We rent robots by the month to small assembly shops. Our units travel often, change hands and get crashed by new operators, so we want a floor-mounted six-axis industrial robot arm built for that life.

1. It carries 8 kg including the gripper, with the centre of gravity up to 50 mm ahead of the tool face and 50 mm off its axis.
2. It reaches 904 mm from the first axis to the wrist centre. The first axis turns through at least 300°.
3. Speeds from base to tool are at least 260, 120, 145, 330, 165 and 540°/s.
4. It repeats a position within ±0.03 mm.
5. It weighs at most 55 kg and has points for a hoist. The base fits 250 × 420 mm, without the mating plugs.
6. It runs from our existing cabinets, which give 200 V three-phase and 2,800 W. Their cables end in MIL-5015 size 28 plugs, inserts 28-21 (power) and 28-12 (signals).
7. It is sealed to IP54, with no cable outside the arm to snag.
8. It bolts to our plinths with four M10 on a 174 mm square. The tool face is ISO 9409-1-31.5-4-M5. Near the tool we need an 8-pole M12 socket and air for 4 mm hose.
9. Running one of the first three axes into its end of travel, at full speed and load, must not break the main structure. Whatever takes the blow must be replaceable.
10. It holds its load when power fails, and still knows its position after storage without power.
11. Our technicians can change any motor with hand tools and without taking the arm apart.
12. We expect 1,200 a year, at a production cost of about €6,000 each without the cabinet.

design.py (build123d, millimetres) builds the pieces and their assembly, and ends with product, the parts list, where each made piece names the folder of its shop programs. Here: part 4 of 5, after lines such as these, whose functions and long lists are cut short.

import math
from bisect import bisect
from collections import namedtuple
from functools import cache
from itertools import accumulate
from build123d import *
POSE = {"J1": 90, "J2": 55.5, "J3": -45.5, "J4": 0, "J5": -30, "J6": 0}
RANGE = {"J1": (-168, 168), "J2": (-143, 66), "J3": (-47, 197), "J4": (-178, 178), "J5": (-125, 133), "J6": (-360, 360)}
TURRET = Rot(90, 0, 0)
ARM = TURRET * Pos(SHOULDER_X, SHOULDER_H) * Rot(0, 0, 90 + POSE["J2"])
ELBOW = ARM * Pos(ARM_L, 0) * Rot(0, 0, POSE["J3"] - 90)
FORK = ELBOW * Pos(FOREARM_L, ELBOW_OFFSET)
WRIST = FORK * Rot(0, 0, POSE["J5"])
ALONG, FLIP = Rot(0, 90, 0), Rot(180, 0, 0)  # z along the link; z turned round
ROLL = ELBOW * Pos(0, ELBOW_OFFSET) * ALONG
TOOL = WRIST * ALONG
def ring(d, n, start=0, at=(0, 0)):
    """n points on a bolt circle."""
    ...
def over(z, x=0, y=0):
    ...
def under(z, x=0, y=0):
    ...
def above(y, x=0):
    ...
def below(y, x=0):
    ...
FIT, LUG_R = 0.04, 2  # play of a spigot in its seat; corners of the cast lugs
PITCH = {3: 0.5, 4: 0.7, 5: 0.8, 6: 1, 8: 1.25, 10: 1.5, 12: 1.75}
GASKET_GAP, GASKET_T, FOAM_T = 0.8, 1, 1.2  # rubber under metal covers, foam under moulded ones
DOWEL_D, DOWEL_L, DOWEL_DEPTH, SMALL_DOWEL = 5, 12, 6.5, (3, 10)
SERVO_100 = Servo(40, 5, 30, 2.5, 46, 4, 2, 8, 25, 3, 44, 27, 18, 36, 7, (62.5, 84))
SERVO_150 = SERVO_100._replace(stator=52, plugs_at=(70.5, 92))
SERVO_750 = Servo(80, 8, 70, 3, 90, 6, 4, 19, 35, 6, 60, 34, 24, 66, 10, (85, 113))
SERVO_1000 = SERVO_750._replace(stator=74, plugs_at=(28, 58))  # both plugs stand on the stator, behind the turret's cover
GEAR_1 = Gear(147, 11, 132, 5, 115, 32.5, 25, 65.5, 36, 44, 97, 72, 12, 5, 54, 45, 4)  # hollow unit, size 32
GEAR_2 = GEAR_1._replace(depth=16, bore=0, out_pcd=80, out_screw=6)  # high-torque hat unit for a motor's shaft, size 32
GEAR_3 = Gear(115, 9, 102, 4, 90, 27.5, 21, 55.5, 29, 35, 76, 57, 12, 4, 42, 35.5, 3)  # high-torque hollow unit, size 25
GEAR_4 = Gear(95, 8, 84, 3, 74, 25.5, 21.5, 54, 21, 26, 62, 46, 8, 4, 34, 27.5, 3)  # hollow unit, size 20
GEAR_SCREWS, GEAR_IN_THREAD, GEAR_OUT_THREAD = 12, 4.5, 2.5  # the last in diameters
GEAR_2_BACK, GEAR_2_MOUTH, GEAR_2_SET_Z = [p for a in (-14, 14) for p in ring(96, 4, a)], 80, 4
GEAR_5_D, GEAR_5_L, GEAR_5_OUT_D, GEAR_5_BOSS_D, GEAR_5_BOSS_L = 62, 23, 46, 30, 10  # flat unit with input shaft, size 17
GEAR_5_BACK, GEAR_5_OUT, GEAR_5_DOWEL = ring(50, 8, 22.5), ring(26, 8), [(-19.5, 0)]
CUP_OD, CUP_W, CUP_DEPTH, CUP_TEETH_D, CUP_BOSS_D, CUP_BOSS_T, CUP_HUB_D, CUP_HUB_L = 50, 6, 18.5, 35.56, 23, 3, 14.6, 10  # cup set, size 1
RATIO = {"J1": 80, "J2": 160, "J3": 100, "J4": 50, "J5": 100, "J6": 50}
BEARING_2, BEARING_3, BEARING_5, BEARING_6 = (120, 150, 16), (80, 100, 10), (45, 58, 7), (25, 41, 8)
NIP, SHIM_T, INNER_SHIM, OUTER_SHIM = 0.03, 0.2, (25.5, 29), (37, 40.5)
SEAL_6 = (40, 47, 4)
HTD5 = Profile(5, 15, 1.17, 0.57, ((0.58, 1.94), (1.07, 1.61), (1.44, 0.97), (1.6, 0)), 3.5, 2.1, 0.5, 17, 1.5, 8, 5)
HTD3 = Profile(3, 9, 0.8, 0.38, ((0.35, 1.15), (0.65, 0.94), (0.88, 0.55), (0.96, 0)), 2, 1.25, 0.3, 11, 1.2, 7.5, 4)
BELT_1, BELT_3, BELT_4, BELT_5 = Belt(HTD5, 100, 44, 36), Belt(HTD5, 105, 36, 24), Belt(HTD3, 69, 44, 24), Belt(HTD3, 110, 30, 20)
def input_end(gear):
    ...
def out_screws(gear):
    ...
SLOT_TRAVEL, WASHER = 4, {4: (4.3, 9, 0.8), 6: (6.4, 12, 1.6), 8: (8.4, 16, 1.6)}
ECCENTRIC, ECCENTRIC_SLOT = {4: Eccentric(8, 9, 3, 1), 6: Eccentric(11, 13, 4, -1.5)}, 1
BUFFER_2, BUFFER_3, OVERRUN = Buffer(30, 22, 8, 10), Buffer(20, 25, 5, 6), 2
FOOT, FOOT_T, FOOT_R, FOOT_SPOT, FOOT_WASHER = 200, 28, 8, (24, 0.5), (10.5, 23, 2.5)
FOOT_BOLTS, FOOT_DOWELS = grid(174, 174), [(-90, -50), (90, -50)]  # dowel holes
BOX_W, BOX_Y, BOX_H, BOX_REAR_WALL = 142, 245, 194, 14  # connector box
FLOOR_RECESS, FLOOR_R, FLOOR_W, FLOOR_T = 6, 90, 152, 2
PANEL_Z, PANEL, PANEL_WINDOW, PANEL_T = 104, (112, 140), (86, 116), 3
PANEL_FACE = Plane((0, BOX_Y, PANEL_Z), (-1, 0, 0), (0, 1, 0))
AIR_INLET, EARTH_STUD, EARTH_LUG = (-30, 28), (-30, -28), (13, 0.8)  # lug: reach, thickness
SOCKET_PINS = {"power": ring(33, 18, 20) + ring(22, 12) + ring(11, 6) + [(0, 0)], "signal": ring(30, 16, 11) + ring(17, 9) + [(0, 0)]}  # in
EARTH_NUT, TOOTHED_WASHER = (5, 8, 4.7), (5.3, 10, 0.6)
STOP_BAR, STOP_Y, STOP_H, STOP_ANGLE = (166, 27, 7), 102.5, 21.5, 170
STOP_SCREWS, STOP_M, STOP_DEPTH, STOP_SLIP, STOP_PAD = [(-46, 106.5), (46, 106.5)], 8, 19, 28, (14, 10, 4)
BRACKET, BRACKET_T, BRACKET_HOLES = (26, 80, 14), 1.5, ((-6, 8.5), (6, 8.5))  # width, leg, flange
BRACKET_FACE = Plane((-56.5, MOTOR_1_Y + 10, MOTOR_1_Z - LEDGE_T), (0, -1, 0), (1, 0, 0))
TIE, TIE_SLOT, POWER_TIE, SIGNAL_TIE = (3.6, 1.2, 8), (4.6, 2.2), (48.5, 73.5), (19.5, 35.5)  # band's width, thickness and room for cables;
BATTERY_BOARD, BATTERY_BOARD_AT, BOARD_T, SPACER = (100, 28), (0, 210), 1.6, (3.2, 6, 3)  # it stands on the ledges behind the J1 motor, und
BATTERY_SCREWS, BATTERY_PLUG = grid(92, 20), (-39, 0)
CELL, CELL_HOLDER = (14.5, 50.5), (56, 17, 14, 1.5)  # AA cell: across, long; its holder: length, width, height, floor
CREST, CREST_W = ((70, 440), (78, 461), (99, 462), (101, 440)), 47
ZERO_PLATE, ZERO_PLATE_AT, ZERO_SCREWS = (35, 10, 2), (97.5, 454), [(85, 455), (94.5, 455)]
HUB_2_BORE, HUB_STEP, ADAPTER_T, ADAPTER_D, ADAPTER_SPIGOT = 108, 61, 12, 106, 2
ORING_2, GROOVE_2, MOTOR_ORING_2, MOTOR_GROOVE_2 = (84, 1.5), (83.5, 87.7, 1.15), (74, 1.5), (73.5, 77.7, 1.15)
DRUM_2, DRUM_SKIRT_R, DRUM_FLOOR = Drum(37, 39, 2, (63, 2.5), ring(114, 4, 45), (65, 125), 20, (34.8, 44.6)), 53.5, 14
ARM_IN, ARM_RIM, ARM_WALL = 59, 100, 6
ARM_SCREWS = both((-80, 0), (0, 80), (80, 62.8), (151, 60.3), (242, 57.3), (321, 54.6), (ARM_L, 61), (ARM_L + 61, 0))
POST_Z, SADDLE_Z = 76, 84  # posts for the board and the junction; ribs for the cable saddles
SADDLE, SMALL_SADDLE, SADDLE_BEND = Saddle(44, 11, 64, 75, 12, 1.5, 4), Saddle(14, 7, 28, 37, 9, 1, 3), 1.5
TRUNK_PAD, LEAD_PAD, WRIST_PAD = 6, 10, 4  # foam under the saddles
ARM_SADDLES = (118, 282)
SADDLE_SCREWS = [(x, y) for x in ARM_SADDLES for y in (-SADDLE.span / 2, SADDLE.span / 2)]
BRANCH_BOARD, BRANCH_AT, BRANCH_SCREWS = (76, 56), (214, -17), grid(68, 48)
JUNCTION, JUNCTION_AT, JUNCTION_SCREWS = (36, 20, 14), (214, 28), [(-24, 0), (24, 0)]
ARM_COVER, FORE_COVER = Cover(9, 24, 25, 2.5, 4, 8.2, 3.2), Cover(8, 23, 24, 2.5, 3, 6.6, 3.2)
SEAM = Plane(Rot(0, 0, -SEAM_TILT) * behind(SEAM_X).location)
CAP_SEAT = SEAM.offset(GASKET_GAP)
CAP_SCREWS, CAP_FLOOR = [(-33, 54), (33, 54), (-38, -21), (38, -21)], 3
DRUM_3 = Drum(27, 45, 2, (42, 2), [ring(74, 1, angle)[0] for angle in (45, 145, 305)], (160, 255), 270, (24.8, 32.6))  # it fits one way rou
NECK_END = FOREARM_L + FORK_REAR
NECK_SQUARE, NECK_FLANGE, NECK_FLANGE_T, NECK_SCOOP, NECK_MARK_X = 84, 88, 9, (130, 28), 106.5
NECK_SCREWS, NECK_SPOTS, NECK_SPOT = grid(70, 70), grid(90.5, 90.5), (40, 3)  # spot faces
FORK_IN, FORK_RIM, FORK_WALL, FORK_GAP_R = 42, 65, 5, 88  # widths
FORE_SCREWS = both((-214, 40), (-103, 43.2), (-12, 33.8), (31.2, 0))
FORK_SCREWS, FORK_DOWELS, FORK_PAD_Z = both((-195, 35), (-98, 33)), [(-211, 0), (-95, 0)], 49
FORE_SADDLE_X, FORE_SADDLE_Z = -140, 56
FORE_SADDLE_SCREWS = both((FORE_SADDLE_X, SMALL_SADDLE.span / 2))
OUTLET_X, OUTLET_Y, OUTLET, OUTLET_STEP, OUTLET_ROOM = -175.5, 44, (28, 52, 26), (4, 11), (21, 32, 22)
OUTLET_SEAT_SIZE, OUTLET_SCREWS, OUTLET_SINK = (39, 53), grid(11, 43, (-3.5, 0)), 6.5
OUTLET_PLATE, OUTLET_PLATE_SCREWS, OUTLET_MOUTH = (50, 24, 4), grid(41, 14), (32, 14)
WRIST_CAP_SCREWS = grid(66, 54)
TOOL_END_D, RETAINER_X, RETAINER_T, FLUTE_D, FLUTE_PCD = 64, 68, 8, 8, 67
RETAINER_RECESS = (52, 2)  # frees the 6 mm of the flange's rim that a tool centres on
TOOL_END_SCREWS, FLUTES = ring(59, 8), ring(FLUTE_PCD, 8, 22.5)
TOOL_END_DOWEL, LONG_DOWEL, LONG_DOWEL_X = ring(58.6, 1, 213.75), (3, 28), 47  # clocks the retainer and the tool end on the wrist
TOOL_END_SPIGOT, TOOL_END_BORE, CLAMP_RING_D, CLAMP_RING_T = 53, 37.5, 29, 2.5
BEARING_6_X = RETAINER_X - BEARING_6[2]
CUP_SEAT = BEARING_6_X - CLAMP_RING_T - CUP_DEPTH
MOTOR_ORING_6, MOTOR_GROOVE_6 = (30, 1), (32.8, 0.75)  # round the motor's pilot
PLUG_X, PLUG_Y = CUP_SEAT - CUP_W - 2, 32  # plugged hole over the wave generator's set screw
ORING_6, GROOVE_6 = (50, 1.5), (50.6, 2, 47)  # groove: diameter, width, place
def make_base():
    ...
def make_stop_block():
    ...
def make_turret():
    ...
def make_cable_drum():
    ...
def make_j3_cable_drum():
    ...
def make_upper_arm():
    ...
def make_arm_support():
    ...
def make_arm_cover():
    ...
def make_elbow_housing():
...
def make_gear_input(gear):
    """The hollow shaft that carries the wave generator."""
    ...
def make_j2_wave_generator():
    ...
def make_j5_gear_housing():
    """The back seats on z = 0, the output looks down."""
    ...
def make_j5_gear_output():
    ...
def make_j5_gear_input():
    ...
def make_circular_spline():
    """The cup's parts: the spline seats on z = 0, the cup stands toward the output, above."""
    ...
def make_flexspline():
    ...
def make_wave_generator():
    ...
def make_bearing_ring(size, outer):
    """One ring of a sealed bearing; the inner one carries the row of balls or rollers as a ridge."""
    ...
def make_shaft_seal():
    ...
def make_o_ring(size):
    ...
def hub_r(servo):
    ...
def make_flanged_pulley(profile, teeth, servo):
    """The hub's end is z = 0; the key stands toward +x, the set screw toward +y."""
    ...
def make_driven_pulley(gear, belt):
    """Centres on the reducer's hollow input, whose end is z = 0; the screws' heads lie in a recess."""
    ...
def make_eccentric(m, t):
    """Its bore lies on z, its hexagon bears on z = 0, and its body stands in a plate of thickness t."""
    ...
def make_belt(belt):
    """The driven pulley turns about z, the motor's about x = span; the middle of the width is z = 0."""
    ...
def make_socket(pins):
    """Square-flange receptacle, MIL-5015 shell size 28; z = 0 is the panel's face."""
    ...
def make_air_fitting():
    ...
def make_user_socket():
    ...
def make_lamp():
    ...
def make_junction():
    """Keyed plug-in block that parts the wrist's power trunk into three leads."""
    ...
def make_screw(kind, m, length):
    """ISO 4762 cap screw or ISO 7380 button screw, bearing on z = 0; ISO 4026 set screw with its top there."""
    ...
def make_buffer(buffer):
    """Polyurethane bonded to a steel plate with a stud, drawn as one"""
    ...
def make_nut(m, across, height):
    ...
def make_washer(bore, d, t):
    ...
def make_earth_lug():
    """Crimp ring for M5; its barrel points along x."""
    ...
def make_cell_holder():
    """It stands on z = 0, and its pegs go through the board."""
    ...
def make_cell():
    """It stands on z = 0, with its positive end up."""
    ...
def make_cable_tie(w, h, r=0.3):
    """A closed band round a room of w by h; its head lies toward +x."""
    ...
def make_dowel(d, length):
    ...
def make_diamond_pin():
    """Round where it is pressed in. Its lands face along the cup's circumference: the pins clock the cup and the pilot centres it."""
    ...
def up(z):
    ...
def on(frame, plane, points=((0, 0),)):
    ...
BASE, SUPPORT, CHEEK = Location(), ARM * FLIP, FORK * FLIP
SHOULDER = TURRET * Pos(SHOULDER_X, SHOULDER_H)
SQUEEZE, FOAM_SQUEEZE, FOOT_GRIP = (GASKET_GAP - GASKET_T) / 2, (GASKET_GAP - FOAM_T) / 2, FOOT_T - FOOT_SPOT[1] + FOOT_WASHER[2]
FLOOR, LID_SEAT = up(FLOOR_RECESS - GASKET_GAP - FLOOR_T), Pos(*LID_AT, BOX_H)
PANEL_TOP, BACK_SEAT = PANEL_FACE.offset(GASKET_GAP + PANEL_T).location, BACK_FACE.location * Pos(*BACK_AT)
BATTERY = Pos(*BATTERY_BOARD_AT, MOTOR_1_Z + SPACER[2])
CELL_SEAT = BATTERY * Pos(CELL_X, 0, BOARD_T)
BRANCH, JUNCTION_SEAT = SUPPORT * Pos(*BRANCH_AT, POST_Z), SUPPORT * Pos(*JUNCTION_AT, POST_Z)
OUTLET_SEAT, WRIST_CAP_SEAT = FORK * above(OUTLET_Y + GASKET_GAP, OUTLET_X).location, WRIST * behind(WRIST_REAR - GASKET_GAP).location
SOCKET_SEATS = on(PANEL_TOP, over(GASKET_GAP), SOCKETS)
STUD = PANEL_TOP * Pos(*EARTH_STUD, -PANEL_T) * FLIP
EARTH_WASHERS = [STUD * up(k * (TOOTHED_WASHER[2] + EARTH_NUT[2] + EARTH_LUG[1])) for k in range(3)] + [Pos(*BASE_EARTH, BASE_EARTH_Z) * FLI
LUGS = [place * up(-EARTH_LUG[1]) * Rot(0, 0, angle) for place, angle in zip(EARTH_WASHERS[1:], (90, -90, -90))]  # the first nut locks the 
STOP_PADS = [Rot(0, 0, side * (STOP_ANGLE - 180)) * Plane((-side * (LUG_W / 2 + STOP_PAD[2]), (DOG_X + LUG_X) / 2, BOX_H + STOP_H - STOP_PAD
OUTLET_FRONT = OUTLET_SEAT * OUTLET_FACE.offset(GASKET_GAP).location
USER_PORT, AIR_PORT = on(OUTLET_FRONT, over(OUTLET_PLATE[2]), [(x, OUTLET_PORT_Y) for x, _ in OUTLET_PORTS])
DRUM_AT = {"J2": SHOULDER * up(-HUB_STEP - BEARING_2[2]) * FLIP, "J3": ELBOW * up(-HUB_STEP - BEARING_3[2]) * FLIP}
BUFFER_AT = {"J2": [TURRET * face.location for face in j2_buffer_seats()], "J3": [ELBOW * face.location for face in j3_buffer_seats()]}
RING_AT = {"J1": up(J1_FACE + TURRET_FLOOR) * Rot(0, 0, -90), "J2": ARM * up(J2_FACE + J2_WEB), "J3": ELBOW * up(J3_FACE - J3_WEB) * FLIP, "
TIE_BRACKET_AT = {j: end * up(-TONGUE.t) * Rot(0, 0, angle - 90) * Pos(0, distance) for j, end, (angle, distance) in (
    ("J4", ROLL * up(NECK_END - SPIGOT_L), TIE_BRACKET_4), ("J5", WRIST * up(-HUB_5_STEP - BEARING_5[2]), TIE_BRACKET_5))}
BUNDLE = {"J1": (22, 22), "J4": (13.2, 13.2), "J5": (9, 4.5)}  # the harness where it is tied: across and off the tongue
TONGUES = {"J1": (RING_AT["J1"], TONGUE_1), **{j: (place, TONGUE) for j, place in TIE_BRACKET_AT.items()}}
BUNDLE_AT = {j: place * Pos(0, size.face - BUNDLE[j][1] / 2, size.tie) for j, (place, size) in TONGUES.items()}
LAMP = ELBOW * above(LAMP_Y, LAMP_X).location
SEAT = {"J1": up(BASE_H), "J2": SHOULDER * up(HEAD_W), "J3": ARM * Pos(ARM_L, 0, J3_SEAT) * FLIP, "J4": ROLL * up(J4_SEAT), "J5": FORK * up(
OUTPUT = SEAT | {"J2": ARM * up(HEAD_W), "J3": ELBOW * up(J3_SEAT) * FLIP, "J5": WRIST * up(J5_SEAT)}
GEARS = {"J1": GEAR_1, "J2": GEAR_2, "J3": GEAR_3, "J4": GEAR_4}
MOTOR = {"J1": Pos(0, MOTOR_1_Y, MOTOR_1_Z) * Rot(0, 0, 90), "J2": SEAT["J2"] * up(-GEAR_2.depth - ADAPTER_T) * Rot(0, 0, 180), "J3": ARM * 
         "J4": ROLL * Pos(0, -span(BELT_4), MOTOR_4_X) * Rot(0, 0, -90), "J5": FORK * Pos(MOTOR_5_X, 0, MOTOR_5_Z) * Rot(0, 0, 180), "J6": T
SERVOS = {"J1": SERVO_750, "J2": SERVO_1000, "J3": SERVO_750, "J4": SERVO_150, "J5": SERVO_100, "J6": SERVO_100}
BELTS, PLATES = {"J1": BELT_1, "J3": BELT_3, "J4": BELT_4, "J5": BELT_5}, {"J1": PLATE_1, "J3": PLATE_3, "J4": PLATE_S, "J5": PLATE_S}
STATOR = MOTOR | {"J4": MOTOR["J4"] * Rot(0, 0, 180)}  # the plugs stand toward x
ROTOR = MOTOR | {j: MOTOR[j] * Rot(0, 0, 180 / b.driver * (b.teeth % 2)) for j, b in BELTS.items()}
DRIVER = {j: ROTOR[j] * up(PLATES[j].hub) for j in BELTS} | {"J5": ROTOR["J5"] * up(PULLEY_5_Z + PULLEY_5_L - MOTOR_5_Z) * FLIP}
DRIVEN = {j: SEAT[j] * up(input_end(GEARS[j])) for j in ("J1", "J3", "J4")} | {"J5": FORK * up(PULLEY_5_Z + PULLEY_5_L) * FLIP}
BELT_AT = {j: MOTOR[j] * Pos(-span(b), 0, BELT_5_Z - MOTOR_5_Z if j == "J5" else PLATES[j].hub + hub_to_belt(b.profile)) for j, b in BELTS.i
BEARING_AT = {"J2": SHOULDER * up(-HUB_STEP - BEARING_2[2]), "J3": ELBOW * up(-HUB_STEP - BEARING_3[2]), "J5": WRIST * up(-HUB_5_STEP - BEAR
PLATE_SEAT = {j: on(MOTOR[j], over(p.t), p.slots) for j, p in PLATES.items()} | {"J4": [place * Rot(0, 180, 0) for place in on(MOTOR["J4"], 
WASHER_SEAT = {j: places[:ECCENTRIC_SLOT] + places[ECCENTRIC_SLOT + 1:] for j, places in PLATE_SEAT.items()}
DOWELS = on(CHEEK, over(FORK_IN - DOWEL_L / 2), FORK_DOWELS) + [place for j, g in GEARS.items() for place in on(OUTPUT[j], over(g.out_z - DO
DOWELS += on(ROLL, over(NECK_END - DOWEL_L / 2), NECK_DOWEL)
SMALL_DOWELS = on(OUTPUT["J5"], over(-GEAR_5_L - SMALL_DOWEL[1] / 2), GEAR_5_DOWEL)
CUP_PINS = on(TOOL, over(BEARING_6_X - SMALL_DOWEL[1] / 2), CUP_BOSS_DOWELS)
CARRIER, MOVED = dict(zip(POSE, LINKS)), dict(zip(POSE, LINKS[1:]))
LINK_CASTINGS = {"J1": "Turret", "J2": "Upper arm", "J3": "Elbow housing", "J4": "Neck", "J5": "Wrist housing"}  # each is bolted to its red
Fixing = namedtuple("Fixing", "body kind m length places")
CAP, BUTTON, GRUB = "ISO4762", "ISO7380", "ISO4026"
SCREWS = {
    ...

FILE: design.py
    "Saddle screw": Fixing("upper arm", BUTTON, 4, 8, on(SUPPORT, over(SADDLE_Z + SADDLE.t), SADDLE_SCREWS)),
    "Branch board screw": Fixing("upper arm", CAP, 3, 8, on(BRANCH, over(BOARD_T), BRANCH_SCREWS)),
    "Junction screw": Fixing("upper arm", CAP, 3, 8, on(JUNCTION_SEAT, over(3), JUNCTION_SCREWS)),
    "Arm cover screw": Fixing("upper arm", CAP, 4, 10, [p for side in (ARM, SUPPORT) for p in on(side, over(ARM_RIM + GASKET_GAP + ARM_COVER.floor), ARM_SCREWS)]),
    "Elbow cap screw": Fixing("elbow", CAP, 4, 10, on(ELBOW, CAP_SEAT.offset(CAP_FLOOR), CAP_SCREWS)),
    "Neck screw": Fixing("forearm", CAP, 6, 20, on(ROLL, under(NECK_END - NECK_FLANGE_T), NECK_SCREWS)),
    "Fork support screw": Fixing("forearm", CAP, 5, 16, on(CHEEK, over(FORK_PAD_Z), FORK_SCREWS)),
    "Small saddle screw": Fixing("forearm", BUTTON, 3, 6, on(CHEEK, over(FORE_SADDLE_Z + SMALL_SADDLE.t), FORE_SADDLE_SCREWS)),
    "Outlet screw": Fixing("forearm", CAP, 3, 25, on(OUTLET_SEAT, over(OUTLET[2] - OUTLET_SINK), OUTLET_SCREWS)),
    "Outlet plate screw": Fixing("forearm", BUTTON, 3, 10, on(OUTLET_FRONT, over(OUTLET_PLATE[2]), OUTLET_PLATE_SCREWS)),
    "Forearm cover screw": Fixing("forearm", CAP, 3, 10, [p for side in (FORK, CHEEK) for p in on(side, over(FORK_RIM + GASKET_GAP + FORE_COVER.floor), FORE_SCREWS)]),
    "Wrist cap screw": Fixing("wrist", CAP, 3, 10, on(WRIST_CAP_SEAT, over(CAP_FLOOR), WRIST_CAP_SCREWS)),
    "Wrist plug": Fixing("wrist", GRUB, 5, 5, on(WRIST, above(PLUG_Y), [(PLUG_X, 0)])),
    "Tool end screw": Fixing("wrist", CAP, 3, 30, on(TOOL, over(RETAINER_X + RETAINER_T), TOOL_END_SCREWS)),
}


def screws(name):
    fixing = SCREWS[name]
    return [place * make_screw(fixing.kind, fixing.m, fixing.length) for place in fixing.places]


def bracket_tie(slots):
    """Goes through two slots of the base's bracket."""
    room = BRACKET_T + TIE[2]
    return BRACKET_FACE.location * Plane((0, sum(slots) / 2, room / 2), (0, 1, 0), (1, 0, 0)).location * make_cable_tie(slots[1] - slots[0] - TIE[1], room)


def tongue_tie(j):
    """Goes round the harness and the waist of a tongue."""
    (w, h), size = BUNDLE[j], TONGUES[j][1]
    return BUNDLE_AT[j] * Pos(0, size.t / 2) * make_cable_tie(w, h + size.t, (w - size.waist) / 2)


def cell_tie():
    """Goes through the battery board and round the holder with its cell."""
    top = CELL_HOLDER[3] + CELL[0]
    return CELL_SEAT * Plane((0, 0, (top - BOARD_T) / 2), (0, 0, 1), (1, 0, 0)).location * make_cable_tie(top + BOARD_T, CELL_HOLDER[1])


def drum_tie(j, drum, floor):
    """Goes round the harness and the drum's wall."""
    low, (inner, outer) = floor - drum.wall, drum.tie
    return DRUM_AT[j] * Rot(0, 0, drum.tie_angle) * Plane(((inner + outer) / 2, 0, (low + drum.h) / 2), (0, 0, 1), (0, 1, 0)).location * make_cable_tie(drum.h - low, outer - inner, 0.1)


if __name__ == "__main__":
    arm_cover, arm_gasket, forearm_cover, forearm_gasket, small_plate = make_arm_cover(), make_arm_gasket(), make_forearm_cover(), make_forearm_gasket(), make_small_motor_plate()
    assembly = Compound(children=[
        BASE * make_base(),  # Base-1
        *[place * make_washer(*FOOT_WASHER) for place in on(BASE, over(FOOT_T - FOOT_SPOT[1]), FOOT_BOLTS)],  # Foot washer
        *[place * make_washer(*WASHER[6]) for place in WASHER_SEAT["J1"] + WASHER_SEAT["J3"]],  # Plate washer
        *[place * make_washer(*WASHER[4]) for place in WASHER_SEAT["J4"] + WASHER_SEAT["J5"]],  # Small plate washer
        *[PLATE_SEAT[j][ECCENTRIC_SLOT] * make_eccentric(6, PLATES[j].t) for j in ("J1", "J3")],  # Eccentric bush
        *[PLATE_SEAT[j][ECCENTRIC_SLOT] * make_eccentric(4, PLATES[j].t) for j in ("J4", "J5")],  # Small eccentric bush
        BRACKET_FACE.location * make_harness_bracket(),  # Harness bracket-1
        bracket_tie(POWER_TIE),  # Power cable tie-1
        bracket_tie(SIGNAL_TIE),  # Signal cable tie-1
        *[place * make_earth_lug() for place in LUGS],  # Earth lug
        *[place * make_washer(*TOOTHED_WASHER) for place in EARTH_WASHERS],  # Earth washer
        *[place * up(TOOTHED_WASHER[2]) * make_nut(*EARTH_NUT) for place in EARTH_WASHERS[:3]],  # Earth nut
        below(1 - FOOT / 2).location * Pos(0, FOOT_T / 2) * make_datum_plate(),  # Datum plate-1
        up(BOX_H) * make_stop_block(),  # Stop block-1
        *[place * make_stop_pad() for place in STOP_PADS],  # Stop pad
        *[place * make_washer(*WASHER[STOP_M]) for place in on(BASE, over(BOX_H + STOP_BAR[2]), STOP_SCREWS)],  # Stop washer
        FLOOR * make_bottom_plate(),  # Bottom plate-1
        FLOOR * up(FLOOR_T + SQUEEZE) * make_bottom_gasket(),  # Bottom gasket-1
        LID_SEAT * up(GASKET_GAP) * make_lid(),  # Lid-1
        LID_SEAT * up(SQUEEZE) * make_lid_gasket(),  # Lid gasket-1
        *[place * make_washer(*SPACER) for place in on(BATTERY, over(-SPACER[2]), BATTERY_SCREWS)],  # Board spacer
        BATTERY * make_battery_board(),  # Battery board-1
        CELL_SEAT * make_cell_holder(),  # Battery holder-1
        CELL_SEAT * Pos(-CELL[1] / 2, 0, CELL_HOLDER[3] + CELL[0] / 2) * ALONG * make_cell(),  # Battery cell-1
        cell_tie(),  # Battery cable tie-1
        PANEL_TOP * up(-PANEL_T) * make_connector_panel(),  # Connector panel-1
        PANEL_FACE.offset(SQUEEZE).location * make_panel_gasket(),  # Panel gasket-1
        *[place * up(SQUEEZE - GASKET_GAP) * make_socket_gasket() for place in SOCKET_SEATS],  # Socket gasket
        SOCKET_SEATS[0] * make_socket(SOCKET_PINS["power"]),  # Power socket-1
        SOCKET_SEATS[1] * make_socket(SOCKET_PINS["signal"]),  # Signal socket-1
        PANEL_TOP * Pos(*AIR_INLET) * make_air_fitting(),  # Air fitting-1
        PANEL_TOP * Pos(*AIR_INLET, -PANEL_T) * FLIP * make_nut(8, 13, 4),  # Air fitting nut-1
        TURRET * make_turret(),  # Turret-1
        TURRET * BACK_SEAT * up(GASKET_GAP) * make_turret_cover(),  # Turret cover-1
        TURRET * BACK_SEAT * up(SQUEEZE) * make_turret_gasket(),  # Turret gasket-1
        TURRET * Pos(*ZERO_PLATE_AT, CREST_W) * make_zero_plate(),  # Zero plate-1
        DRUM_AT["J2"] * make_cable_drum(),  # Cable drum-1
        DRUM_AT["J3"] * make_j3_cable_drum(),  # J3 cable drum-1
        ARM * make_upper_arm(),  # Upper arm-1
        SUPPORT * make_arm_support(),  # Arm support-1
        *[place * make_buffer(BUFFER_2) for place in BUFFER_AT["J2"]],  # J2 buffer
        *[place * make_buffer(BUFFER_3) for place in BUFFER_AT["J3"]],  # J3 buffer
        *[place * make_dowel(DOWEL_D, DOWEL_L) for place in DOWELS],  # Dowel
        *[place * make_dowel(*SMALL_DOWEL) for place in SMALL_DOWELS],  # Small dowel
        *[place * make_diamond_pin() for place in CUP_PINS],  # Diamond pin
        TOOL * Pos(*TOOL_END_DOWEL[0], LONG_DOWEL_X) * make_dowel(*LONG_DOWEL),  # Tool end dowel-1
        *[side * up(ARM_RIM + GASKET_GAP) * arm_cover for side in (ARM, SUPPORT)],  # Arm cover
        *[side * up(ARM_RIM + FOAM_SQUEEZE) * arm_gasket for side in (ARM, SUPPORT)],  # Arm gasket
        *[SUPPORT * Pos(x, 0, SADDLE_Z) * make_saddle() for x in ARM_SADDLES],  # Saddle
        SUPPORT * Pos(ARM_SADDLES[0], 0, SADDLE_Z + SADDLE.height - TRUNK_PAD) * make_trunk_clamp_pad(),  # Trunk clamp pad-1
        SUPPORT * Pos(ARM_SADDLES[1], 0, SADDLE_Z + SADDLE.height - LEAD_PAD) * make_lead_clamp_pad(),  # Lead clamp pad-1
        CHEEK * Pos(FORE_SADDLE_X, 0, FORE_SADDLE_Z + SMALL_SADDLE.height - WRIST_PAD) * make_wrist_clamp_pad(),  # Wrist clamp pad-1
        *[place * make_tie_bracket() for place in TIE_BRACKET_AT.values()],  # Tie bracket
        tongue_tie("J1"),  # J1 cable tie-1
        drum_tie("J2", DRUM_2, DRUM_FLOOR),  # J2 cable tie-1
        drum_tie("J3", DRUM_3, DRUM_3.flange[1]),  # J3 cable tie-1
        tongue_tie("J4"),  # J4 cable tie-1
        tongue_tie("J5"),  # J5 cable tie-1
        RING_AT["J1"] * make_j1_washer_ring(),  # J1 washer ring-1
        RING_AT["J2"] * make_j2_washer_ring(),  # J2 washer ring-1
        RING_AT["J3"] * make_j3_washer_ring(),  # J3 washer ring-1
        RING_AT["J5"] * make_j5_washer_ring(),  # J5 washer ring-1
        BRANCH * make_branch_board(),  # Branch board-1
        JUNCTION_SEAT * make_junction(),  # Power junction-1
        ELBOW * make_elbow_housing(),  # Elbow housing-1
        ELBOW * CAP_SEAT.location * make_elbow_cap(),  # Elbow cap-1
        ELBOW * SEAM.offset(FOAM_SQUEEZE).location * make_elbow_gasket(),  # Elbow gasket-1
        LAMP * make_lamp(),  # Lamp-1
        ROLL * make_neck(),  # Neck-1
        FORK * make_fork(),  # Fork-1
        CHEEK * make_fork_support(),  # Fork support-1
        *[side * up(FORK_RIM + GASKET_GAP) * forearm_cover for side in (FORK, CHEEK)],  # Forearm cover
        *[side * up(FORK_RIM + FOAM_SQUEEZE) * forearm_gasket for side in (FORK, CHEEK)],  # Forearm gasket
        CHEEK * Pos(FORE_SADDLE_X, 0, FORE_SADDLE_Z) * make_small_saddle(),  # Small saddle-1
        OUTLET_SEAT * make_outlet_box(),  # Outlet box-1
        OUTLET_SEAT * up(SQUEEZE - GASKET_GAP) * make_outlet_gasket(),  # Outlet gasket-1
        OUTLET_FRONT * make_outlet_plate(),  # Outlet plate-1
        OUTLET_FRONT * up(SQUEEZE - GASKET_GAP) * make_outlet_plate_gasket(),  # Outlet plate gasket-1
        USER_PORT * make_user_socket(),  # User socket-1
        AIR_PORT * make_air_fitting(),  # Air fitting-2
        WRIST * make_wrist_housing(),  # Wrist housing-1
        WRIST_CAP_SEAT * make_wrist_cap(),  # Wrist cap-1
        WRIST_CAP_SEAT * up(FOAM_SQUEEZE - GASKET_GAP) * make_wrist_gasket(),  # Wrist gasket-1
        TOOL * make_tool_end(),  # Tool end-1
        TOOL * make_retainer(),  # Retainer-1
        TOOL * make_tool_flange(),  # Tool flange-1
        TOOL * up(BEARING_6_X - CLAMP_RING_T) * make_clamp_ring(),  # Clamp ring-1
        TOOL * up(RETAINER_X + RETAINER_T - RETAINER_RECESS[1] - SEAL_6[2]) * make_shaft_seal(),  # Shaft seal-1
        TOOL * up(GROOVE_6[2] + GROOVE_6[1] / 2) * make_o_ring(ORING_6),  # J6 O-ring-1
        MOTOR["J6"] * up(MOTOR_GROOVE_6[1] / 2) * make_o_ring(MOTOR_ORING_6),  # J6 motor O-ring-1
        STATOR["J1"] * make_servo_stator(SERVO_750),  # J1 motor stator-1
        ROTOR["J1"] * make_servo_rotor(SERVO_750),  # J1 motor rotor-1
        STATOR["J1"] * make_servo_brake(SERVO_750),  # J1 motor brake-1
        STATOR["J1"] * make_servo_encoder(SERVO_750),  # J1 motor encoder-1
        SEAT["J1"] * make_gear_housing(GEAR_1),  # J1 reducer housing-1
        OUTPUT["J1"] * make_gear_output(GEAR_1),  # J1 reducer output-1
        SEAT["J1"] * make_gear_input(GEAR_1),  # J1 wave generator-1
        MOTOR["J1"] * make_j1_motor_plate(),  # J1 motor plate-1
        DRIVER["J1"] * make_flanged_pulley(HTD5, BELT_1.driver, SERVO_750),  # J1 motor pulley-1
        DRIVEN["J1"] * make_driven_pulley(GEAR_1, BELT_1),  # J1 pulley-1
        BELT_AT["J1"] * make_belt(BELT_1),  # J1 belt-1
        SEAT["J1"] * up(GEAR_1.out_z) * make_j1_cable_tube(),  # J1 cable tube-1
        STATOR["J2"] * make_servo_stator(SERVO_1000),  # J2 motor stator-1
        ROTOR["J2"] * make_servo_rotor(SERVO_1000),  # J2 motor rotor-1
        STATOR["J2"] * make_servo_brake(SERVO_1000),  # J2 motor brake-1
        STATOR["J2"] * make_servo_encoder(SERVO_1000),  # J2 motor encoder-1
        SEAT["J2"] * make_gear_housing(GEAR_2),  # J2 reducer housing-1
        OUTPUT["J2"] * make_gear_output(GEAR_2),  # J2 reducer output-1
        SEAT["J2"] * Rot(0, 0, 180) * make_j2_wave_generator(),  # J2 wave generator-1
        MOTOR["J2"] * make_j2_adapter(),  # J2 adapter-1
        MOTOR["J2"] * up(ADAPTER_T - GROOVE_2[2] / 2) * make_o_ring(ORING_2),  # J2 O-ring-1
        MOTOR["J2"] * up(MOTOR_GROOVE_2[2] / 2) * make_o_ring(MOTOR_ORING_2),  # J2 motor O-ring-1
        BEARING_AT["J2"] * make_bearing_ring(BEARING_2, False),  # J2 bearing inner ring-1
        BEARING_AT["J2"] * make_bearing_ring(BEARING_2, True),  # J2 bearing outer ring-1
        STATOR["J3"] * make_servo_stator(SERVO_750),  # J3 motor stator-1
        ROTOR["J3"] * make_servo_rotor(SERVO_750),  # J3 motor rotor-1
        STATOR["J3"] * make_servo_brake(SERVO_750),  # J3 motor brake-1
        STATOR["J3"] * make_servo_encoder(SERVO_750),  # J3 motor encoder-1
        SEAT["J3"] * make_gear_housing(GEAR_3),  # J3 reducer housing-1
        OUTPUT["J3"] * make_gear_output(GEAR_3),  # J3 reducer output-1
        SEAT["J3"] * make_gear_input(GEAR_3),  # J3 wave generator-1
        MOTOR["J3"] * make_j3_motor_plate(),  # J3 motor plate-1
        DRIVER["J3"] * make_flanged_pulley(HTD5, BELT_3.driver, SERVO_750),  # J3 motor pulley-1
        DRIVEN["J3"] * make_driven_pulley(GEAR_3, BELT_3),  # J3 pulley-1
        BELT_AT["J3"] * make_belt(BELT_3),  # J3 belt-1
        BEARING_AT["J3"] * make_bearing_ring(BEARING_3, False),  # J3 bearing inner ring-1
        BEARING_AT["J3"] * make_bearing_ring(BEARING_3, True),  # J3 bearing outer ring-1
        STATOR["J4"] * make_servo_stator(SERVO_150),  # J4 motor stator-1
        ROTOR["J4"] * make_servo_rotor(SERVO_150),  # J4 motor rotor-1
        STATOR["J4"] * make_servo_brake(SERVO_150),  # J4 motor brake-1
        STATOR["J4"] * make_servo_encoder(SERVO_150),  # J4 motor encoder-1
        SEAT["J4"] * make_gear_housing(GEAR_4),  # J4 reducer housing-1
        OUTPUT["J4"] * make_gear_output(GEAR_4),  # J4 reducer output-1
        SEAT["J4"] * make_gear_input(GEAR_4),  # J4 wave generator-1
        MOTOR["J4"] * small_plate,  # Small motor plate-1
        DRIVER["J4"] * make_flanged_pulley(HTD3, BELT_4.driver, SERVO_150),  # J4 motor pulley-1

        DRIVEN["J4"] * make_driven_pulley(GEAR_4, BELT_4),  # J4 pulley-1
        BELT_AT["J4"] * make_belt(BELT_4),  # J4 belt-1
        SEAT["J4"] * up(GEAR_4.out_z) * make_j4_cable_tube(),  # J4 cable tube-1
        STATOR["J5"] * make_servo_stator(SERVO_100),  # J5 motor stator-1
        ROTOR["J5"] * make_servo_rotor(SERVO_100),  # J5 motor rotor-1
        STATOR["J5"] * make_servo_brake(SERVO_100),  # J5 motor brake-1
        STATOR["J5"] * make_servo_encoder(SERVO_100),  # J5 motor encoder-1
        SEAT["J5"] * make_j5_gear_housing(),  # J5 reducer housing-1
        OUTPUT["J5"] * make_j5_gear_output(),  # J5 reducer output-1
        SEAT["J5"] * make_j5_gear_input(),  # J5 wave generator-1
        MOTOR["J5"] * small_plate,  # Small motor plate-2
        DRIVER["J5"] * make_flanged_pulley(HTD3, BELT_5.driver, SERVO_100),  # J5 motor pulley-1
        DRIVEN["J5"] * make_flanged_pulley(HTD3, BELT_5.driven, SERVO_100),  # J5 pulley-1
        BELT_AT["J5"] * make_belt(BELT_5),  # J5 belt-1
        BEARING_AT["J5"] * make_bearing_ring(BEARING_5, False),  # J5 bearing inner ring-1
        BEARING_AT["J5"] * make_bearing_ring(BEARING_5, True),  # J5 bearing outer ring-1
        STATOR["J6"] * make_servo_stator(SERVO_100),  # J6 motor stator-1
        ROTOR["J6"] * make_servo_rotor(SERVO_100),  # J6 motor rotor-1
        STATOR["J6"] * make_servo_brake(SERVO_100),  # J6 motor brake-1
        STATOR["J6"] * make_servo_encoder(SERVO_100),  # J6 motor encoder-1
        SEAT["J6"] * make_circular_spline(),  # J6 circular spline-1
        SEAT["J6"] * make_flexspline(),  # J6 flexspline-1
        SEAT["J6"] * make_wave_generator(),  # J6 wave generator-1
        BEARING_AT["J6"] * make_bearing_ring(BEARING_6, False),  # J6 bearing inner ring-1
        BEARING_AT["J6"] * make_bearing_ring(BEARING_6, True),  # J6 bearing outer ring-1
        BEARING_AT["J6"] * up(BEARING_6[2]) * make_washer(*INNER_SHIM, SHIM_T),  # J6 inner shim-1
        BEARING_AT["J6"] * up(-SHIM_T) * make_washer(*OUTER_SHIM, SHIM_T),  # J6 outer shim-1
        *screws("Foot bolt"),  # Foot bolt
        *screws("Bottom plate screw"),  # Bottom plate screw
        *screws("Lid screw"),  # Lid screw
        *screws("Panel screw"),  # Panel screw
        *screws("Socket screw"),  # Socket screw
        *screws("Earth screw"),  # Earth screw
        *screws("Base earth screw"),  # Base earth screw
        *screws("Stop screw"),  # Stop screw
        *screws("Bracket screw"),  # Bracket screw
        *screws("Battery board screw"),  # Battery board screw
        *screws("Turret cover screw"),  # Turret cover screw
        *screws("Zero plate screw"),  # Zero plate screw
        *screws("Drum screw"),  # Drum screw
        *screws("J3 drum screw"),  # J3 drum screw
        *screws("J1 output screw"),  # J1 output screw
        *screws("J2 output screw"),  # J2 output screw
        *screws("J3 output screw"),  # J3 output screw
        *screws("J4 output screw"),  # J4 output screw
        *screws("J5 output screw"),  # J5 output screw
        *screws("J6 output screw"),  # J6 output screw
        *screws("J1 reducer screw"),  # J1 reducer screw
        *screws("J2 reducer screw"),  # J2 reducer screw
        *screws("J3 reducer screw"),  # J3 reducer screw
        *screws("J4 reducer screw"),  # J4 reducer screw
        *screws("J5 reducer screw"),  # J5 reducer screw
        *screws("J6 reducer screw"),  # J6 reducer screw
        *screws("J1 motor screw"),  # J1 motor screw
        *screws("J2 motor screw"),  # J2 motor screw
        *screws("J3 motor screw"),  # J3 motor screw
        *screws("J4 motor screw"),  # J4 motor screw
        *screws("J5 motor screw"),  # J5 motor screw
        *screws("J6 motor screw"),  # J6 motor screw
        *screws("J1 plate screw"),  # J1 plate screw
        *screws("J3 plate screw"),  # J3 plate screw
        *screws("J4 plate screw"),  # J4 plate screw
        *screws("J5 plate screw"),  # J5 plate screw
        *screws("J4 tie screw"),  # J4 tie screw
        *screws("J5 tie screw"),  # J5 tie screw
        *screws("J1 pulley screw"),  # J1 pulley screw
        *screws("J3 pulley screw"),  # J3 pulley screw
        *screws("J4 pulley screw"),  # J4 pulley screw
        *screws("J1 set screw"),  # J1 set screw
        *screws("J3 set screw"),  # J3 set screw
        *screws("J4 set screw"),  # J4 set screw
        *screws("J5 set screw"),  # J5 set screw
        *screws("J5 input set screw"),  # J5 input set screw
        *screws("J2 set screw"),  # J2 set screw
        *screws("J6 set screw"),  # J6 set screw
        *screws("J2 adapter screw"),  # J2 adapter screw
        *screws("Arm support screw"),  # Arm support screw
        *screws("Saddle screw"),  # Saddle screw
        *screws("Branch board screw"),  # Branch board screw
        *screws("Junction screw"),  # Junction screw
        *screws("Arm cover screw"),  # Arm cover screw
        *screws("Elbow cap screw"),  # Elbow cap screw
        *screws("Neck screw"),  # Neck screw
        *screws("Fork support screw"),  # Fork support screw
        *screws("Small saddle screw"),  # Small saddle screw
        *screws("Outlet screw"),  # Outlet screw
        *screws("Outlet plate screw"),  # Outlet plate screw
        *screws("Forearm cover screw"),  # Forearm cover screw
        *screws("Wrist cap screw"),  # Wrist cap screw
        *screws("Wrist plug"),  # Wrist plug
        *screws("Tool end screw"),  # Tool end screw
    ])

    def copies(*names, count=1):
        return [f"{name}-{k + 1}" for name in names for k in range(len(SCREWS[name].places) if name in SCREWS else count)]

    def spot(frame, x=0, y=0, z=0):
        return [round(v, 3) for v in (frame * Pos(x, y, z)).position]

    def way(frame, x=0, y=0, z=1):
        return [round(v, 6) for v in ((frame * Pos(x, y, z)).position - frame.position).normalized()]

    def holes(plane, points, m, depth):
        return [{"male": False, "d": m, "pitch": PITCH[m], "from": spot(place), "to": spot(place, z=-depth)} for place in on(BASE, plane, points)]

    def nose(m, pitch, length):
        return [{"male": True, "d": m, "pitch": pitch, "from": [0, 0, 0], "to": [0, 0, -length]}]

    def made(name, material, finish):
        return {name: {"folder": name.lower().replace(" ", "_"), "material": material, "finish": finish}}

    def bought(name, what, material, finish, grams, **more):
        return {name: {"bought": what, "material": material, "finish": finish, "grams": grams, **more}}

    WHITE, BLUE, STEEL = "#ece9ea paint", "#9cbdf0 plastic", "alloy steel 42CrMo4"
    pieces = {}
    for names, material, finish in (
            (("Base", "Turret", "Upper arm", "Arm support", "Elbow housing", "Neck", "Fork", "Fork support", "Wrist housing"), "aluminium A356", WHITE),
            (("Arm cover", "Forearm cover"), "ABS", BLUE), (("Elbow cap", "Wrist cap"), "ABS", "#ece9ea plastic"), (("Cable drum", "J3 cable drum"), "PA6", "black plastic"),
            (("Outlet box",), "aluminium 6061-T6", WHITE), (("Turret cover", "Zero plate", "Outlet plate"), "aluminium 5052-H32", WHITE), (("Lid",), "mild steel S235", WHITE),
            (("Datum plate",), "stainless steel 304", "stainless steel"), (("Stop block",), STEEL, "blackened steel"),
            (("Bottom plate", "Connector panel", "J1 motor plate", "J3 motor plate", "Small motor plate", *(f"{j} washer ring" for j in RING_AT)), "mild steel S235", "zinc steel"),
            (("Saddle", "Small saddle", "Harness bracket", "Tie bracket"), "steel DC01", "zinc steel"),
            (("Tool end", "Retainer", "Tool flange", "Clamp ring", "J2 adapter"), "steel C45", "blackened steel"),
            (("J1 cable tube", "J4 cable tube"), "acetal (POM)", "white plastic"),
            (("Bottom gasket", "Lid gasket", "Panel gasket", "Socket gasket", "Turret gasket", "Outlet gasket", "Outlet plate gasket", "Stop pad"), "rubber NBR", "black rubber"),
            (("Arm gasket", "Elbow gasket", "Forearm gasket", "Wrist gasket", "Trunk clamp pad", "Lead clamp pad", "Wrist clamp pad"), "foam", "black rubber"),
            (("Battery board", "Branch board"), "FR4", "green plastic")):
        for name in names:
            pieces |= made(name, material, finish)
    pieces |= {name: {"bought": f"{f.kind} M{f.m}x{f.length}"} | ({"finish": "steel"} if f.kind == BUTTON or name == "Neck screw" else {}) for name, f in SCREWS.items()}
    pieces |= bought("Foot bolt", "socket cap screw M10, length to suit the bench", "stainless steel 304", "steel", 40, hosted=True, threads=nose(10, PITCH[10], FOOT_GRIP))
    pieces |= {"Air fitting nut": {"bought": "ISO4035 M8"}, "Earth nut": {"bought": "ISO4032 M5"}, "Dowel": {"bought": f"ISO2338 {DOWEL_D}x{DOWEL_L}"},
               "Plate washer": {"bought": "ISO7089 M6"}, "Small plate washer": {"bought": "ISO7089 M4"}, "Stop washer": {"bought": f"ISO7089 M{STOP_M}"}, "Small dowel": {"bought": "ISO2338 {}x{}".format(*SMALL_DOWEL)}}
    pieces |= {name: {"bought": "ORING {}x{}".format(*size)} for name, size in (("J2 O-ring", ORING_2), ("J2 motor O-ring", MOTOR_ORING_2), ("J6 O-ring", ORING_6), ("J6 motor O-ring", MOTOR_ORING_6))}
    pieces |= {"Tool end dowel": {"bought": "ISO2338 {}x{}".format(*LONG_DOWEL)}}
    pieces |= bought("Diamond pin", "diamond locating pin, hardened and ground, shank {} p6, {} long, head {}".format(*SMALL_DOWEL, SMALL_DOWEL[0] - FIT / 2), STEEL, "steel", 0.5)
    for name, size, grams in (("J6 inner shim", INNER_SHIM, 0.2), ("J6 outer shim", OUTER_SHIM, 0.3)):
        pieces |= bought(name, "precision shim ring {} x {}, {} thick, picked from a set in steps of 0.01".format(*size, SHIM_T), "stainless spring steel 301", "steel", grams)
    pieces |= bought("Board spacer", "nylon spacer {} x {} x {}".format(*SPACER), "PA6", "white plastic", 0.1)
    pieces |= bought("Battery cell", "lithium thionyl chloride cell, AA size, 3.6 V", "stainless steel 304", "steel", 18)
    pieces |= bought("Battery holder", "board holder for one AA cell, with two pegs and soldered contacts", "PA6", "black plastic", 6)
    pieces |= bought("Earth lug", "bare crimp ring for an M5 earth stud, wire 2.5 mm2", "copper", "steel", 1)
    pieces |= bought("Earth washer", "serrated lock washer DIN 6798 A, {} x {} x {}".format(*TOOTHED_WASHER), "steel C45", "zinc steel", 0.3)
    for name, buffer, grams in (("J2 buffer", BUFFER_2, 31), ("J3 buffer", BUFFER_3, 14)):
        pieces |= bought(name, "polyurethane stop buffer {} x {}, 95 Shore A, with a stud M{} x {}".format(*buffer), "TPE", "black rubber", grams, threads=nose(buffer.m, PITCH[buffer.m], buffer.stud))
    for name, m, grams in (("Eccentric bush", 6, 7), ("Small eccentric bush", 4, 2.5)):
        pieces |= bought(name, f"eccentric spacer for M{m}, hexagon {ECCENTRIC[m].across}, throw {abs(ECCENTRIC[m].throw)}", "stainless steel 304", "steel", grams)
    TIES = ("Power cable tie", "Signal cable tie", *(f"J{k} cable tie" for k in range(1, 6)), "Battery cable tie")
    for name in TIES:
        pieces |= bought(name, f"nylon cable tie, {TIE[0]} wide, 140 long", "PA6", "black plastic", 0.7, flexible=True)
    pieces |= bought("Foot washer", "heavy washer 10.5 x 23 x 2.5", "steel C45", "zinc steel", 7)
    pieces |= bought("Power socket", "MIL-5015 flange receptacle, insert 28-21, 37 poles, 500 V, 13 A a pole and 26 A a pair", "aluminium 6061-T6", "#55584a paint", 70)
    pieces |= bought("Signal socket", "MIL-5015 flange receptacle, insert 28-12, 26 poles, 24 V", "aluminium 6061-T6", "#55584a paint", 70)
    pieces |= bought("Air fitting", "push-in bulkhead fitting M8 for 4 mm hose, 10 bar", "brass C360", "brass", 8, threads=nose(8, 1.25, 9))
    pieces |= bought("User socket", "M12 panel socket, 8 poles, 24 V 2 A", "brass C360", "nickel", 12, threads=nose(12, 1, 7))
    pieces |= bought("Lamp", "LED panel lamp M8, green, 10 mA", "PC", "#1f9d55 plastic", 3, threads=nose(8, 1.25, 12))
    pieces |= bought("Power junction", "keyed plug-in junction block, 16 poles, 250 V 5 A, with a push-in coupling for 4 mm hose", "PA6", "grey plastic", 16)
    pieces |= bought("Shaft seal", "radial shaft seal G {} x {} x {}, NBR".format(*SEAL_6), "rubber NBR", "black rubber", 3)
    for j, (watts, grams) in {"J1": (750, 2900), "J2": (1000, 3500), "J3": (750, 2900), "J4": (150, 640), "J5": (100, 550), "J6": (100, 550)}.items():
        motor = f"AC servo motor {watts} W 200 V, frame {SERVOS[j].frame}, with 24 V brake and absolute encoder" + ("" if j in BELTS else ", and an oil seal on its shaft") + ", for 6000 rpm" * (j == "J4")
        for part, share, material, finish in (("stator", 0.56, "aluminium 6061-T6", "black paint"), ("rotor", 0.2, "steel C45", "steel"), ("brake", 0.2, "steel C45", "black paint"), ("encoder", 0.04, "PBT-GF30", "black plastic")):
            pieces |= bought(f"{j} motor {part}", motor, material, finish, round(share * grams))
    for j, (size, grams) in {"J1": (32, (3060, 900, 400)), "J2": (32, (1900, 950, 350)), "J3": (25, (1428, 420, 200)), "J4": (20, (938, 276, 120))}.items():
        g, finish = GEARS[j], "blackened steel" if j == "J4" else "steel"
        unit = f"strain wave reducer size {size}, {RATIO[j]}:1, {'high-torque ' * (j in ('J2', 'J3'))}{'hollow' if g.bore else 'hat'} unit with crossed roller bearing" + ", for at least 190 N m of static tilt" * (j == "J1")
        pieces |= bought(f"{j} reducer housing", unit, STEEL, finish, grams[0], threads=[] if g.bore else holes(under(-g.depth), GEAR_2_BACK, 5, 10))
        pieces |= bought(f"{j} reducer output", unit, STEEL, finish, grams[1], threads=holes(over(g.out_z), out_screws(g), g.out_screw, GEAR_OUT_THREAD * g.out_screw))
        pieces |= bought(f"{j} wave generator", unit, STEEL, "steel", grams[2],
                         threads=holes(under(input_end(g)), ring(g.in_pcd, 6), g.in_screw, GEAR_IN_THREAD) if g.bore else holes(above(16), [(0, -GEAR_2_SET_Z)], 5, 16 - SERVO_1000.shaft / 2))
    unit = f"strain wave reducer size 17, {RATIO['J5']}:1, flat unit with input shaft and crossed roller bearing"
    pieces |= bought("J5 reducer housing", unit, STEEL, "steel", 290, threads=holes(over(0), GEAR_5_BACK, 3, 7))
    pieces |= bought("J5 reducer output", unit, STEEL, "steel", 140, threads=holes(under(-GEAR_5_L), GEAR_5_OUT, 3, 7))
    pieces |= bought("J5 wave generator", unit, STEEL, "steel", 70)
    unit = f"strain wave reducer size 14, {RATIO['J6']}:1, cup set, bore {SERVO_100.shaft} with keyway to order"
    pieces |= bought("J6 circular spline", unit, STEEL, "steel", 45) | bought("J6 flexspline", unit, STEEL, "steel", 18)
    pieces |= bought("J6 wave generator", unit, STEEL, "steel", 27, threads=holes(above(CUP_HUB_D / 2), [(0, CUP_SEAT - PLUG_X)], 3, (CUP_HUB_D - SERVO_100.shaft) / 2))
    for j, b in BELTS.items():
        p, size = b.profile, f"HTD {b.profile.pitch}M"
        pieces |= bought(f"{j} belt", f"timing belt {size}, {b.teeth * p.pitch} long, {p.width} wide", "rubber CR", "black rubber", round(b.teeth * p.pitch * p.width * p.pitch / 1200), flexible=True)
        for name, teeth in [(f"{j} motor pulley", b.driver)] + [("J5 pulley", b.driven)] * (j == "J5"):
            pieces |= bought(name, f"flanged timing pulley {size}, {teeth} teeth, bore {SERVOS[j].shaft} with keyway", "aluminium 6061-T6", "aluminium", round(teeth ** 2 * p.pitch ** 3 / 1150) + 2,
                             threads=holes(above(hub_r(SERVOS[j])), [(0, -p.hub_l / 2)], p.set_screw, 6))
    for j, grams in (("J1", 69), ("J3", 48), ("J4", 20)):
        b = BELTS[j]
        pieces |= bought(f"{j} pulley", f"timing pulley HTD {b.profile.pitch}M, {b.driven} teeth, bored and drilled to order", "aluminium 6061-T6", "aluminium", grams)
    for j, (name, size, grams) in {"J2": ("sealed ball bearing 61824-2RS C3", BEARING_2, 560), "J3": ("sealed ball bearing 61816-2RS C3", BEARING_3, 150),
                                   "J5": ("sealed ball bearing 61809-2RS C3", BEARING_5, 40), "J6": ("sealed crossed roller bearing 2508", BEARING_6, 50)}.items():
        for part in ("inner", "outer"):
            pieces |= bought(f"{j} bearing {part} ring", "{}, {} x {} x {}".format(name, *size), "bearing steel 100Cr6", "steel", grams // 2)

    def motor(j):
        return copies(f"{j} motor stator", f"{j} motor brake", f"{j} motor encoder")

    def washers(j):
        """The three washers and the eccentric under a motor plate's screws."""
        washer, bush, k = *(("Plate washer", "Eccentric bush") if j in ("J1", "J3") else ("Small plate washer", "Small eccentric bush")), j in ("J3", "J5")
        return copies(washer, count=6)[3 * k:3 * k + 3] + [f"{bush}-{k + 1}"]

    dowel = {j: [f"Dowel-{k + 3}"] for k, j in enumerate(GEARS)} | {"J5": ["Small dowel-1"]}
    neck_dowel, cup_dowels = [f"Dowel-{len(DOWELS)}"], copies("Diamond pin", count=len(CUP_PINS))
    bracket = {j: [f"Tie bracket-{k + 1}"] for k, j in enumerate(TIE_BRACKET_AT)}
    bodies = {
        "base": copies("Base"),
        "turret": copies("Turret", "Turret cover", "Turret gasket", "Zero plate", "J1 reducer output", "J1 cable tube", "J1 washer ring", "J1 cable tie", "J2 reducer housing", "J2 adapter", "J2 O-ring")
        + copies("J2 motor O-ring", "J2 bearing inner ring", "Cable drum", "J2 cable tie") + copies("J2 buffer", count=2) + dowel["J1"] + motor("J2"),
        "upper arm": copies("Upper arm", "Arm support", "Branch board", "Power junction", "J2 reducer output", "J2 bearing outer ring", "J3 reducer housing", "J3 motor plate", "J3 belt", "J3 bearing outer ring")
        + copies("J2 washer ring", "Trunk clamp pad", "Lead clamp pad") + copies("Arm cover", "Arm gasket", "Saddle", count=2) + dowel["J2"] + washers("J3") + motor("J3"),
        "elbow": copies("Elbow housing", "Elbow cap", "Elbow gasket", "Lamp", "J3 reducer output", "J3 bearing inner ring", "J3 washer ring", "J3 cable tie", "J4 reducer housing", "Small motor plate", "J4 belt")
        + copies("J3 cable drum") + copies("J3 buffer", count=2) + dowel["J3"] + washers("J4") + motor("J4"),
        "forearm": copies("Neck", "Fork", "Fork support", "Small saddle", "Outlet box", "User socket", "J4 reducer output", "J4 cable tube", "J5 reducer housing", "J5 belt", "J5 bearing outer ring")
        + copies("Outlet gasket", "Outlet plate", "Outlet plate gasket", "Wrist clamp pad", "J4 cable tie") + copies("Forearm cover", "Forearm gasket", "Dowel", count=2) + ["Air fitting-2", "Small motor plate-2"]
        + neck_dowel + dowel["J4"] + bracket["J4"] + washers("J5") + motor("J5"),
        "wrist": copies("Wrist housing", "Wrist cap", "Tool end", "Retainer", "Shaft seal", "J6 O-ring", "J5 reducer output", "J5 bearing inner ring", "J6 circular spline", "J6 bearing outer ring")
        + copies("Wrist gasket", "J5 washer ring", "J5 cable tie", "J6 motor O-ring", "J6 outer shim", "Tool end dowel") + dowel["J5"] + bracket["J5"] + motor("J6"),
        "flange": copies("Tool flange", "Clamp ring", "J6 flexspline", "J6 bearing inner ring", "J6 inner shim") + cup_dowels,
        **{f"{j} rotor": copies(f"{j} motor rotor", f"{j} motor pulley" if j in BELTS else f"{j} wave generator") for j in POSE},
        **{f"{j} input": copies(f"{j} wave generator", f"{j} pulley") for j in BELTS}}
    for name, fixing in SCREWS.items():
        bodies[fixing.body] += copies(name)

    AXIS = SEAT | {"J3": ELBOW}
    joints, couples = [], []  # the ranges are the controller's; just beyond theirs, J1 meets its padded stop, and J2 and J3 their buffers
    for j in POSE:
        hinge = {"type": "hinge", "on": CARRIER[j], "axis": way(AXIS[j])}
        joints += [{"name": j, "moves": MOVED[j], "at": spot(AXIS[j]), "range": [limit - POSE[j] for limit in RANGE[j]], **hinge}, {"name": f"{j} rotor", "moves": f"{j} rotor", "at": spot(MOTOR[j]), **hinge}]
        couples += [{"follows": f"{j} input" if j in BELTS else f"{j} rotor", "drive": j, "ratio": -RATIO[j], "between": copies(f"{j} wave generator", "J6 flexspline" if j == "J6" else f"{j} reducer output"), "unit": True}]
        if j in BELTS:
            joints += [{"name": f"{j} input", "moves": f"{j} input", "at": spot(SEAT[j]), **hinge}]
            couples += [{"follows": f"{j} rotor", "drive": f"{j} input", "between": copies(f"{j} motor pulley", f"{j} pulley"), "belt": f"{j} belt-1"}]

    def listed(names):
        """A list of copies, a group, or the name of a piece."""
        return names if isinstance(names, list) else [names] if names[0] == "@" else copies(names)

    def put(names, frame=BASE, side=(0, 0, 1), travel=60):
        return [{"put": listed(names), "from": way(frame, *side), "travel": travel}]

    def slide(names, frame, *moves):
        """Straight moves in a frame, from the piece's place outward."""
        return [{"put": listed(names), "path": [[round(v, 3) for v in (frame * Pos(*move)).position - frame.position] for move in moves]}]

    def screw(*names, part=slice(None), travel=0):
        return [{"put": copies(name)[part], "from": way(SCREWS[name].places[part][0]), "travel": travel or SCREWS[name].length + 6} for name in names]

    def screw_by(name):
        """Each screw comes out of its hole and leaves square to its bolt circle's axis."""
        places, lift, steps = SCREWS[name].places, SCREWS[name].length + 2, []
        middle = sum((place.position for place in places), Vector()) / len(places)
        for copy, place in zip(copies(name), places):
            free = (place * up(lift)).position
            route = [place.position, free, free + place.position - middle]
            steps.append({"put": [copy], "path": [[round(v, 3) for v in b - a] for a, b in zip(route, route[1:])]})
        return steps

    def group(name, *steps):
        return [{"group": name, "steps": [step for some in steps for step in some]}]

    def first(names):
        return [{"put": listed(names)}]

    def servo(j):
        return motor(j) + copies(f"{j} motor rotor")

    def reducer(j):
        return copies(f"{j} reducer housing", f"{j} reducer output", f"{j} wave generator")

    def bearing(j):
        return copies(f"{j} bearing inner ring", f"{j} bearing outer ring")

    def motor_unit(j, plate):
        return group(f"{j} motor", first(servo(j)), put(plate, MOTOR[j], travel=50), screw(f"{j} motor screw"), put(f"{j} motor pulley", MOTOR[j], travel=50), screw(f"{j} set screw"))

    def tension(j):
        """The belt is slipped on with the motor slid inward, then drawn tight by turning the eccentric; it is listed as wound in place"""
        return [{"put": copies(f"{j} belt"), "in_place": "wound"}, *put(washers(j), PLATE_SEAT[j][0], travel=12), *screw(f"{j} plate screw")]

    def hollow_unit(j):
        return group(f"{j} gear", first(reducer(j)), put(f"{j} pulley", SEAT[j], BACK, 20), screw(f"{j} pulley screw"))

    def dowelled(j):
        """The dowel is pressed into the bare link and slides into the reducer's output, so that no press force passes through the reducer's bearing."""
        return first(LINK_CASTINGS[j]) + put(dowel[j], OUTPUT[j], (0, 0, 1) if j == "J5" else BACK, 20)

    def tie_bracket(j):
        return put(bracket[j], TIE_BRACKET_AT[j], BACK, 30) + screw(f"{j} tie screw")

    def buffers(j):
        return [step for k, place in enumerate(BUFFER_AT[j]) for step in put([f"{j} buffer-{k + 1}"], place, travel=14)]

    def tied(*names):
        return [{"put": copies(*names), "in_place": "tied"}]

    def earth(k):
        """The k-th layer on the panel's stud."""
        return [step for name in [f"Earth lug-{k}"] * bool(k) + [f"Earth washer-{k + 1}", f"Earth nut-{k + 1}"] for step in put([name], STUD, travel=30)]

    def padded(strap, pad, frame):
        return group(pad, first([strap]), put(pad, frame, BACK, 20)) + put(f"@{pad}", frame)

    def covers(name, count, sides):
        return [step for k, side in enumerate(sides) for step in put([f"{name} gasket-{k + 1}"], side) + put([f"{name} cover-{k + 1}"], side) + screw(f"{name} cover screw", part=slice(k * count, (k + 1) * count))]

    BACK = (0, 0, -1)
    order = [
        *first("Base"), *put("Datum plate", BASE, (0, -1, 0), 20),
        *group("stop", first("Stop block"), *(put([f"Stop pad-{k + 1}"], place, travel=10) for k, place in enumerate(STOP_PADS))),
        *put("@stop", travel=30), *put(copies("Stop washer", count=2), travel=20), *screw("Stop screw"),
        *put("Harness bracket", BASE, BACK, 150), *screw("Bracket screw"), *tied("Power cable tie", "Signal cable tie"),
        *put(["Earth lug-3"], BASE, BACK, 150), *put(["Earth washer-4"], BASE, BACK, 150), *screw("Base earth screw"),
        *hollow_unit("J1"), *put("@J1 gear", travel=100), *screw("J1 reducer screw"),
        *motor_unit("J1", "J1 motor plate"), *slide("@J1 motor", BASE, (0, 0, 0.3), (0, 24, 0), (0, 0, 200)), *tension("J1"),
        *put(copies("Board spacer", count=4)), *group("battery", first("Battery board"), put("Battery holder", travel=20), put("Battery cell", travel=20), tied("Battery cable tie")),
        *put("@battery"), *screw("Battery board screw", travel=60),
        *put("J1 cable tube", travel=100), *group("turret", dowelled("J1")), *put("@turret", travel=80), *slide("J1 washer ring", BASE, (0, 0, 25), (-150, 0, 0)), *screw("J1 output screw", travel=220), *tied("J1 cable tie"), *buffers("J2"),
        *put(copies("J2 reducer housing", "J2 reducer output"), SHOULDER), *screw("J2 reducer screw"), *put("Zero plate", SHOULDER, travel=20), *screw("Zero plate screw"),
        *group("J2 motor", first(servo("J2")), put("J2 motor O-ring", SHOULDER), put("J2 adapter", SHOULDER), screw("J2 motor screw"), put("J2 wave generator", SHOULDER), screw("J2 set screw"), put("J2 O-ring", SHOULDER)),
        *put("@J2 motor", SHOULDER, BACK, 180), *screw("J2 adapter screw", travel=140),
        *put("Turret gasket", TURRET * BACK_SEAT, travel=20), *put("Turret cover", TURRET * BACK_SEAT, travel=20), *screw("Turret cover screw"),
        *hollow_unit("J3"), *motor_unit("J3", "J3 motor plate"), *group("elbow", dowelled("J3"), buffers("J3")),
        *group("upper arm", dowelled("J2"), put("@J3 gear", SUPPORT, travel=200), screw("J3 reducer screw"),
               put("@J3 motor", ARM, travel=180), tension("J3"), put("@elbow", SUPPORT, travel=140), put("J3 washer ring", SUPPORT, travel=140), screw("J3 output screw")),
        *put("@upper arm", ARM, travel=200), *put("J2 washer ring", ARM), *screw("J2 output screw"),
        *put(bearing("J2"), SUPPORT), *put(bearing("J3"), SUPPORT), *put("Arm support", SUPPORT), *screw("Arm support screw"),
        *put("Cable drum", DRUM_AT["J2"]), *put("J3 cable drum", DRUM_AT["J3"]), *screw("Drum screw", "J3 drum screw"), *tied("J2 cable tie", "J3 cable tie"),
        *hollow_unit("J4"), *put("@J4 gear", ROLL, travel=80), *screw("J4 reducer screw"),
        *motor_unit("J4", ["Small motor plate-1"]), *slide("@J4 motor", ROLL, (0, 0, -2), (0, 12, 0), (0, 0, -21), (0, 30, 0), (0, 0, -140)), *tension("J4"),
        *put("Lamp", LAMP, travel=20), *put("J4 cable tube", ROLL, travel=80), *group("neck", dowelled("J4")), *put("@neck", ROLL, travel=30), *screw("J4 output screw"),
        *group("J6 flange", first("Tool flange"), put(cup_dowels, TOOL, BACK, 20), put("J6 inner shim", TOOL, BACK, 20)),
        *group("J6 gear", first("Tool end"), put("Tool end dowel", TOOL, travel=30), put("J6 outer shim", TOOL, travel=30), put(bearing("J6"), TOOL, travel=30), put("Retainer", TOOL, travel=20),
               put("Shaft seal", TOOL, travel=20), put("@J6 flange", TOOL, travel=30), put("Clamp ring", TOOL, BACK, 40), put(copies("J6 flexspline", "J6 circular spline"), TOOL, BACK, 40), screw("J6 output screw", "J6 reducer screw"), put("J6 O-ring", TOOL, BACK, 30)),
        *group("J6 motor", first(servo("J6")), put("J6 motor O-ring", TOOL, travel=40)),
        *group("wrist", dowelled("J5"), put(reducer("J5"), WRIST), put("J5 washer ring", WRIST, BACK, 90), screw("J5 output screw", travel=90), put("@J6 motor", TOOL, BACK, 130), screw("J6 motor screw", travel=110),
               put("J6 wave generator", TOOL, travel=40), screw("J6 set screw", "Wrist plug", travel=50), put("@J6 gear", TOOL, travel=40), screw("Tool end screw"),
               put("Wrist gasket", WRIST_CAP_SEAT, travel=40), put("Wrist cap", WRIST_CAP_SEAT, travel=40), screw("Wrist cap screw", travel=40)),
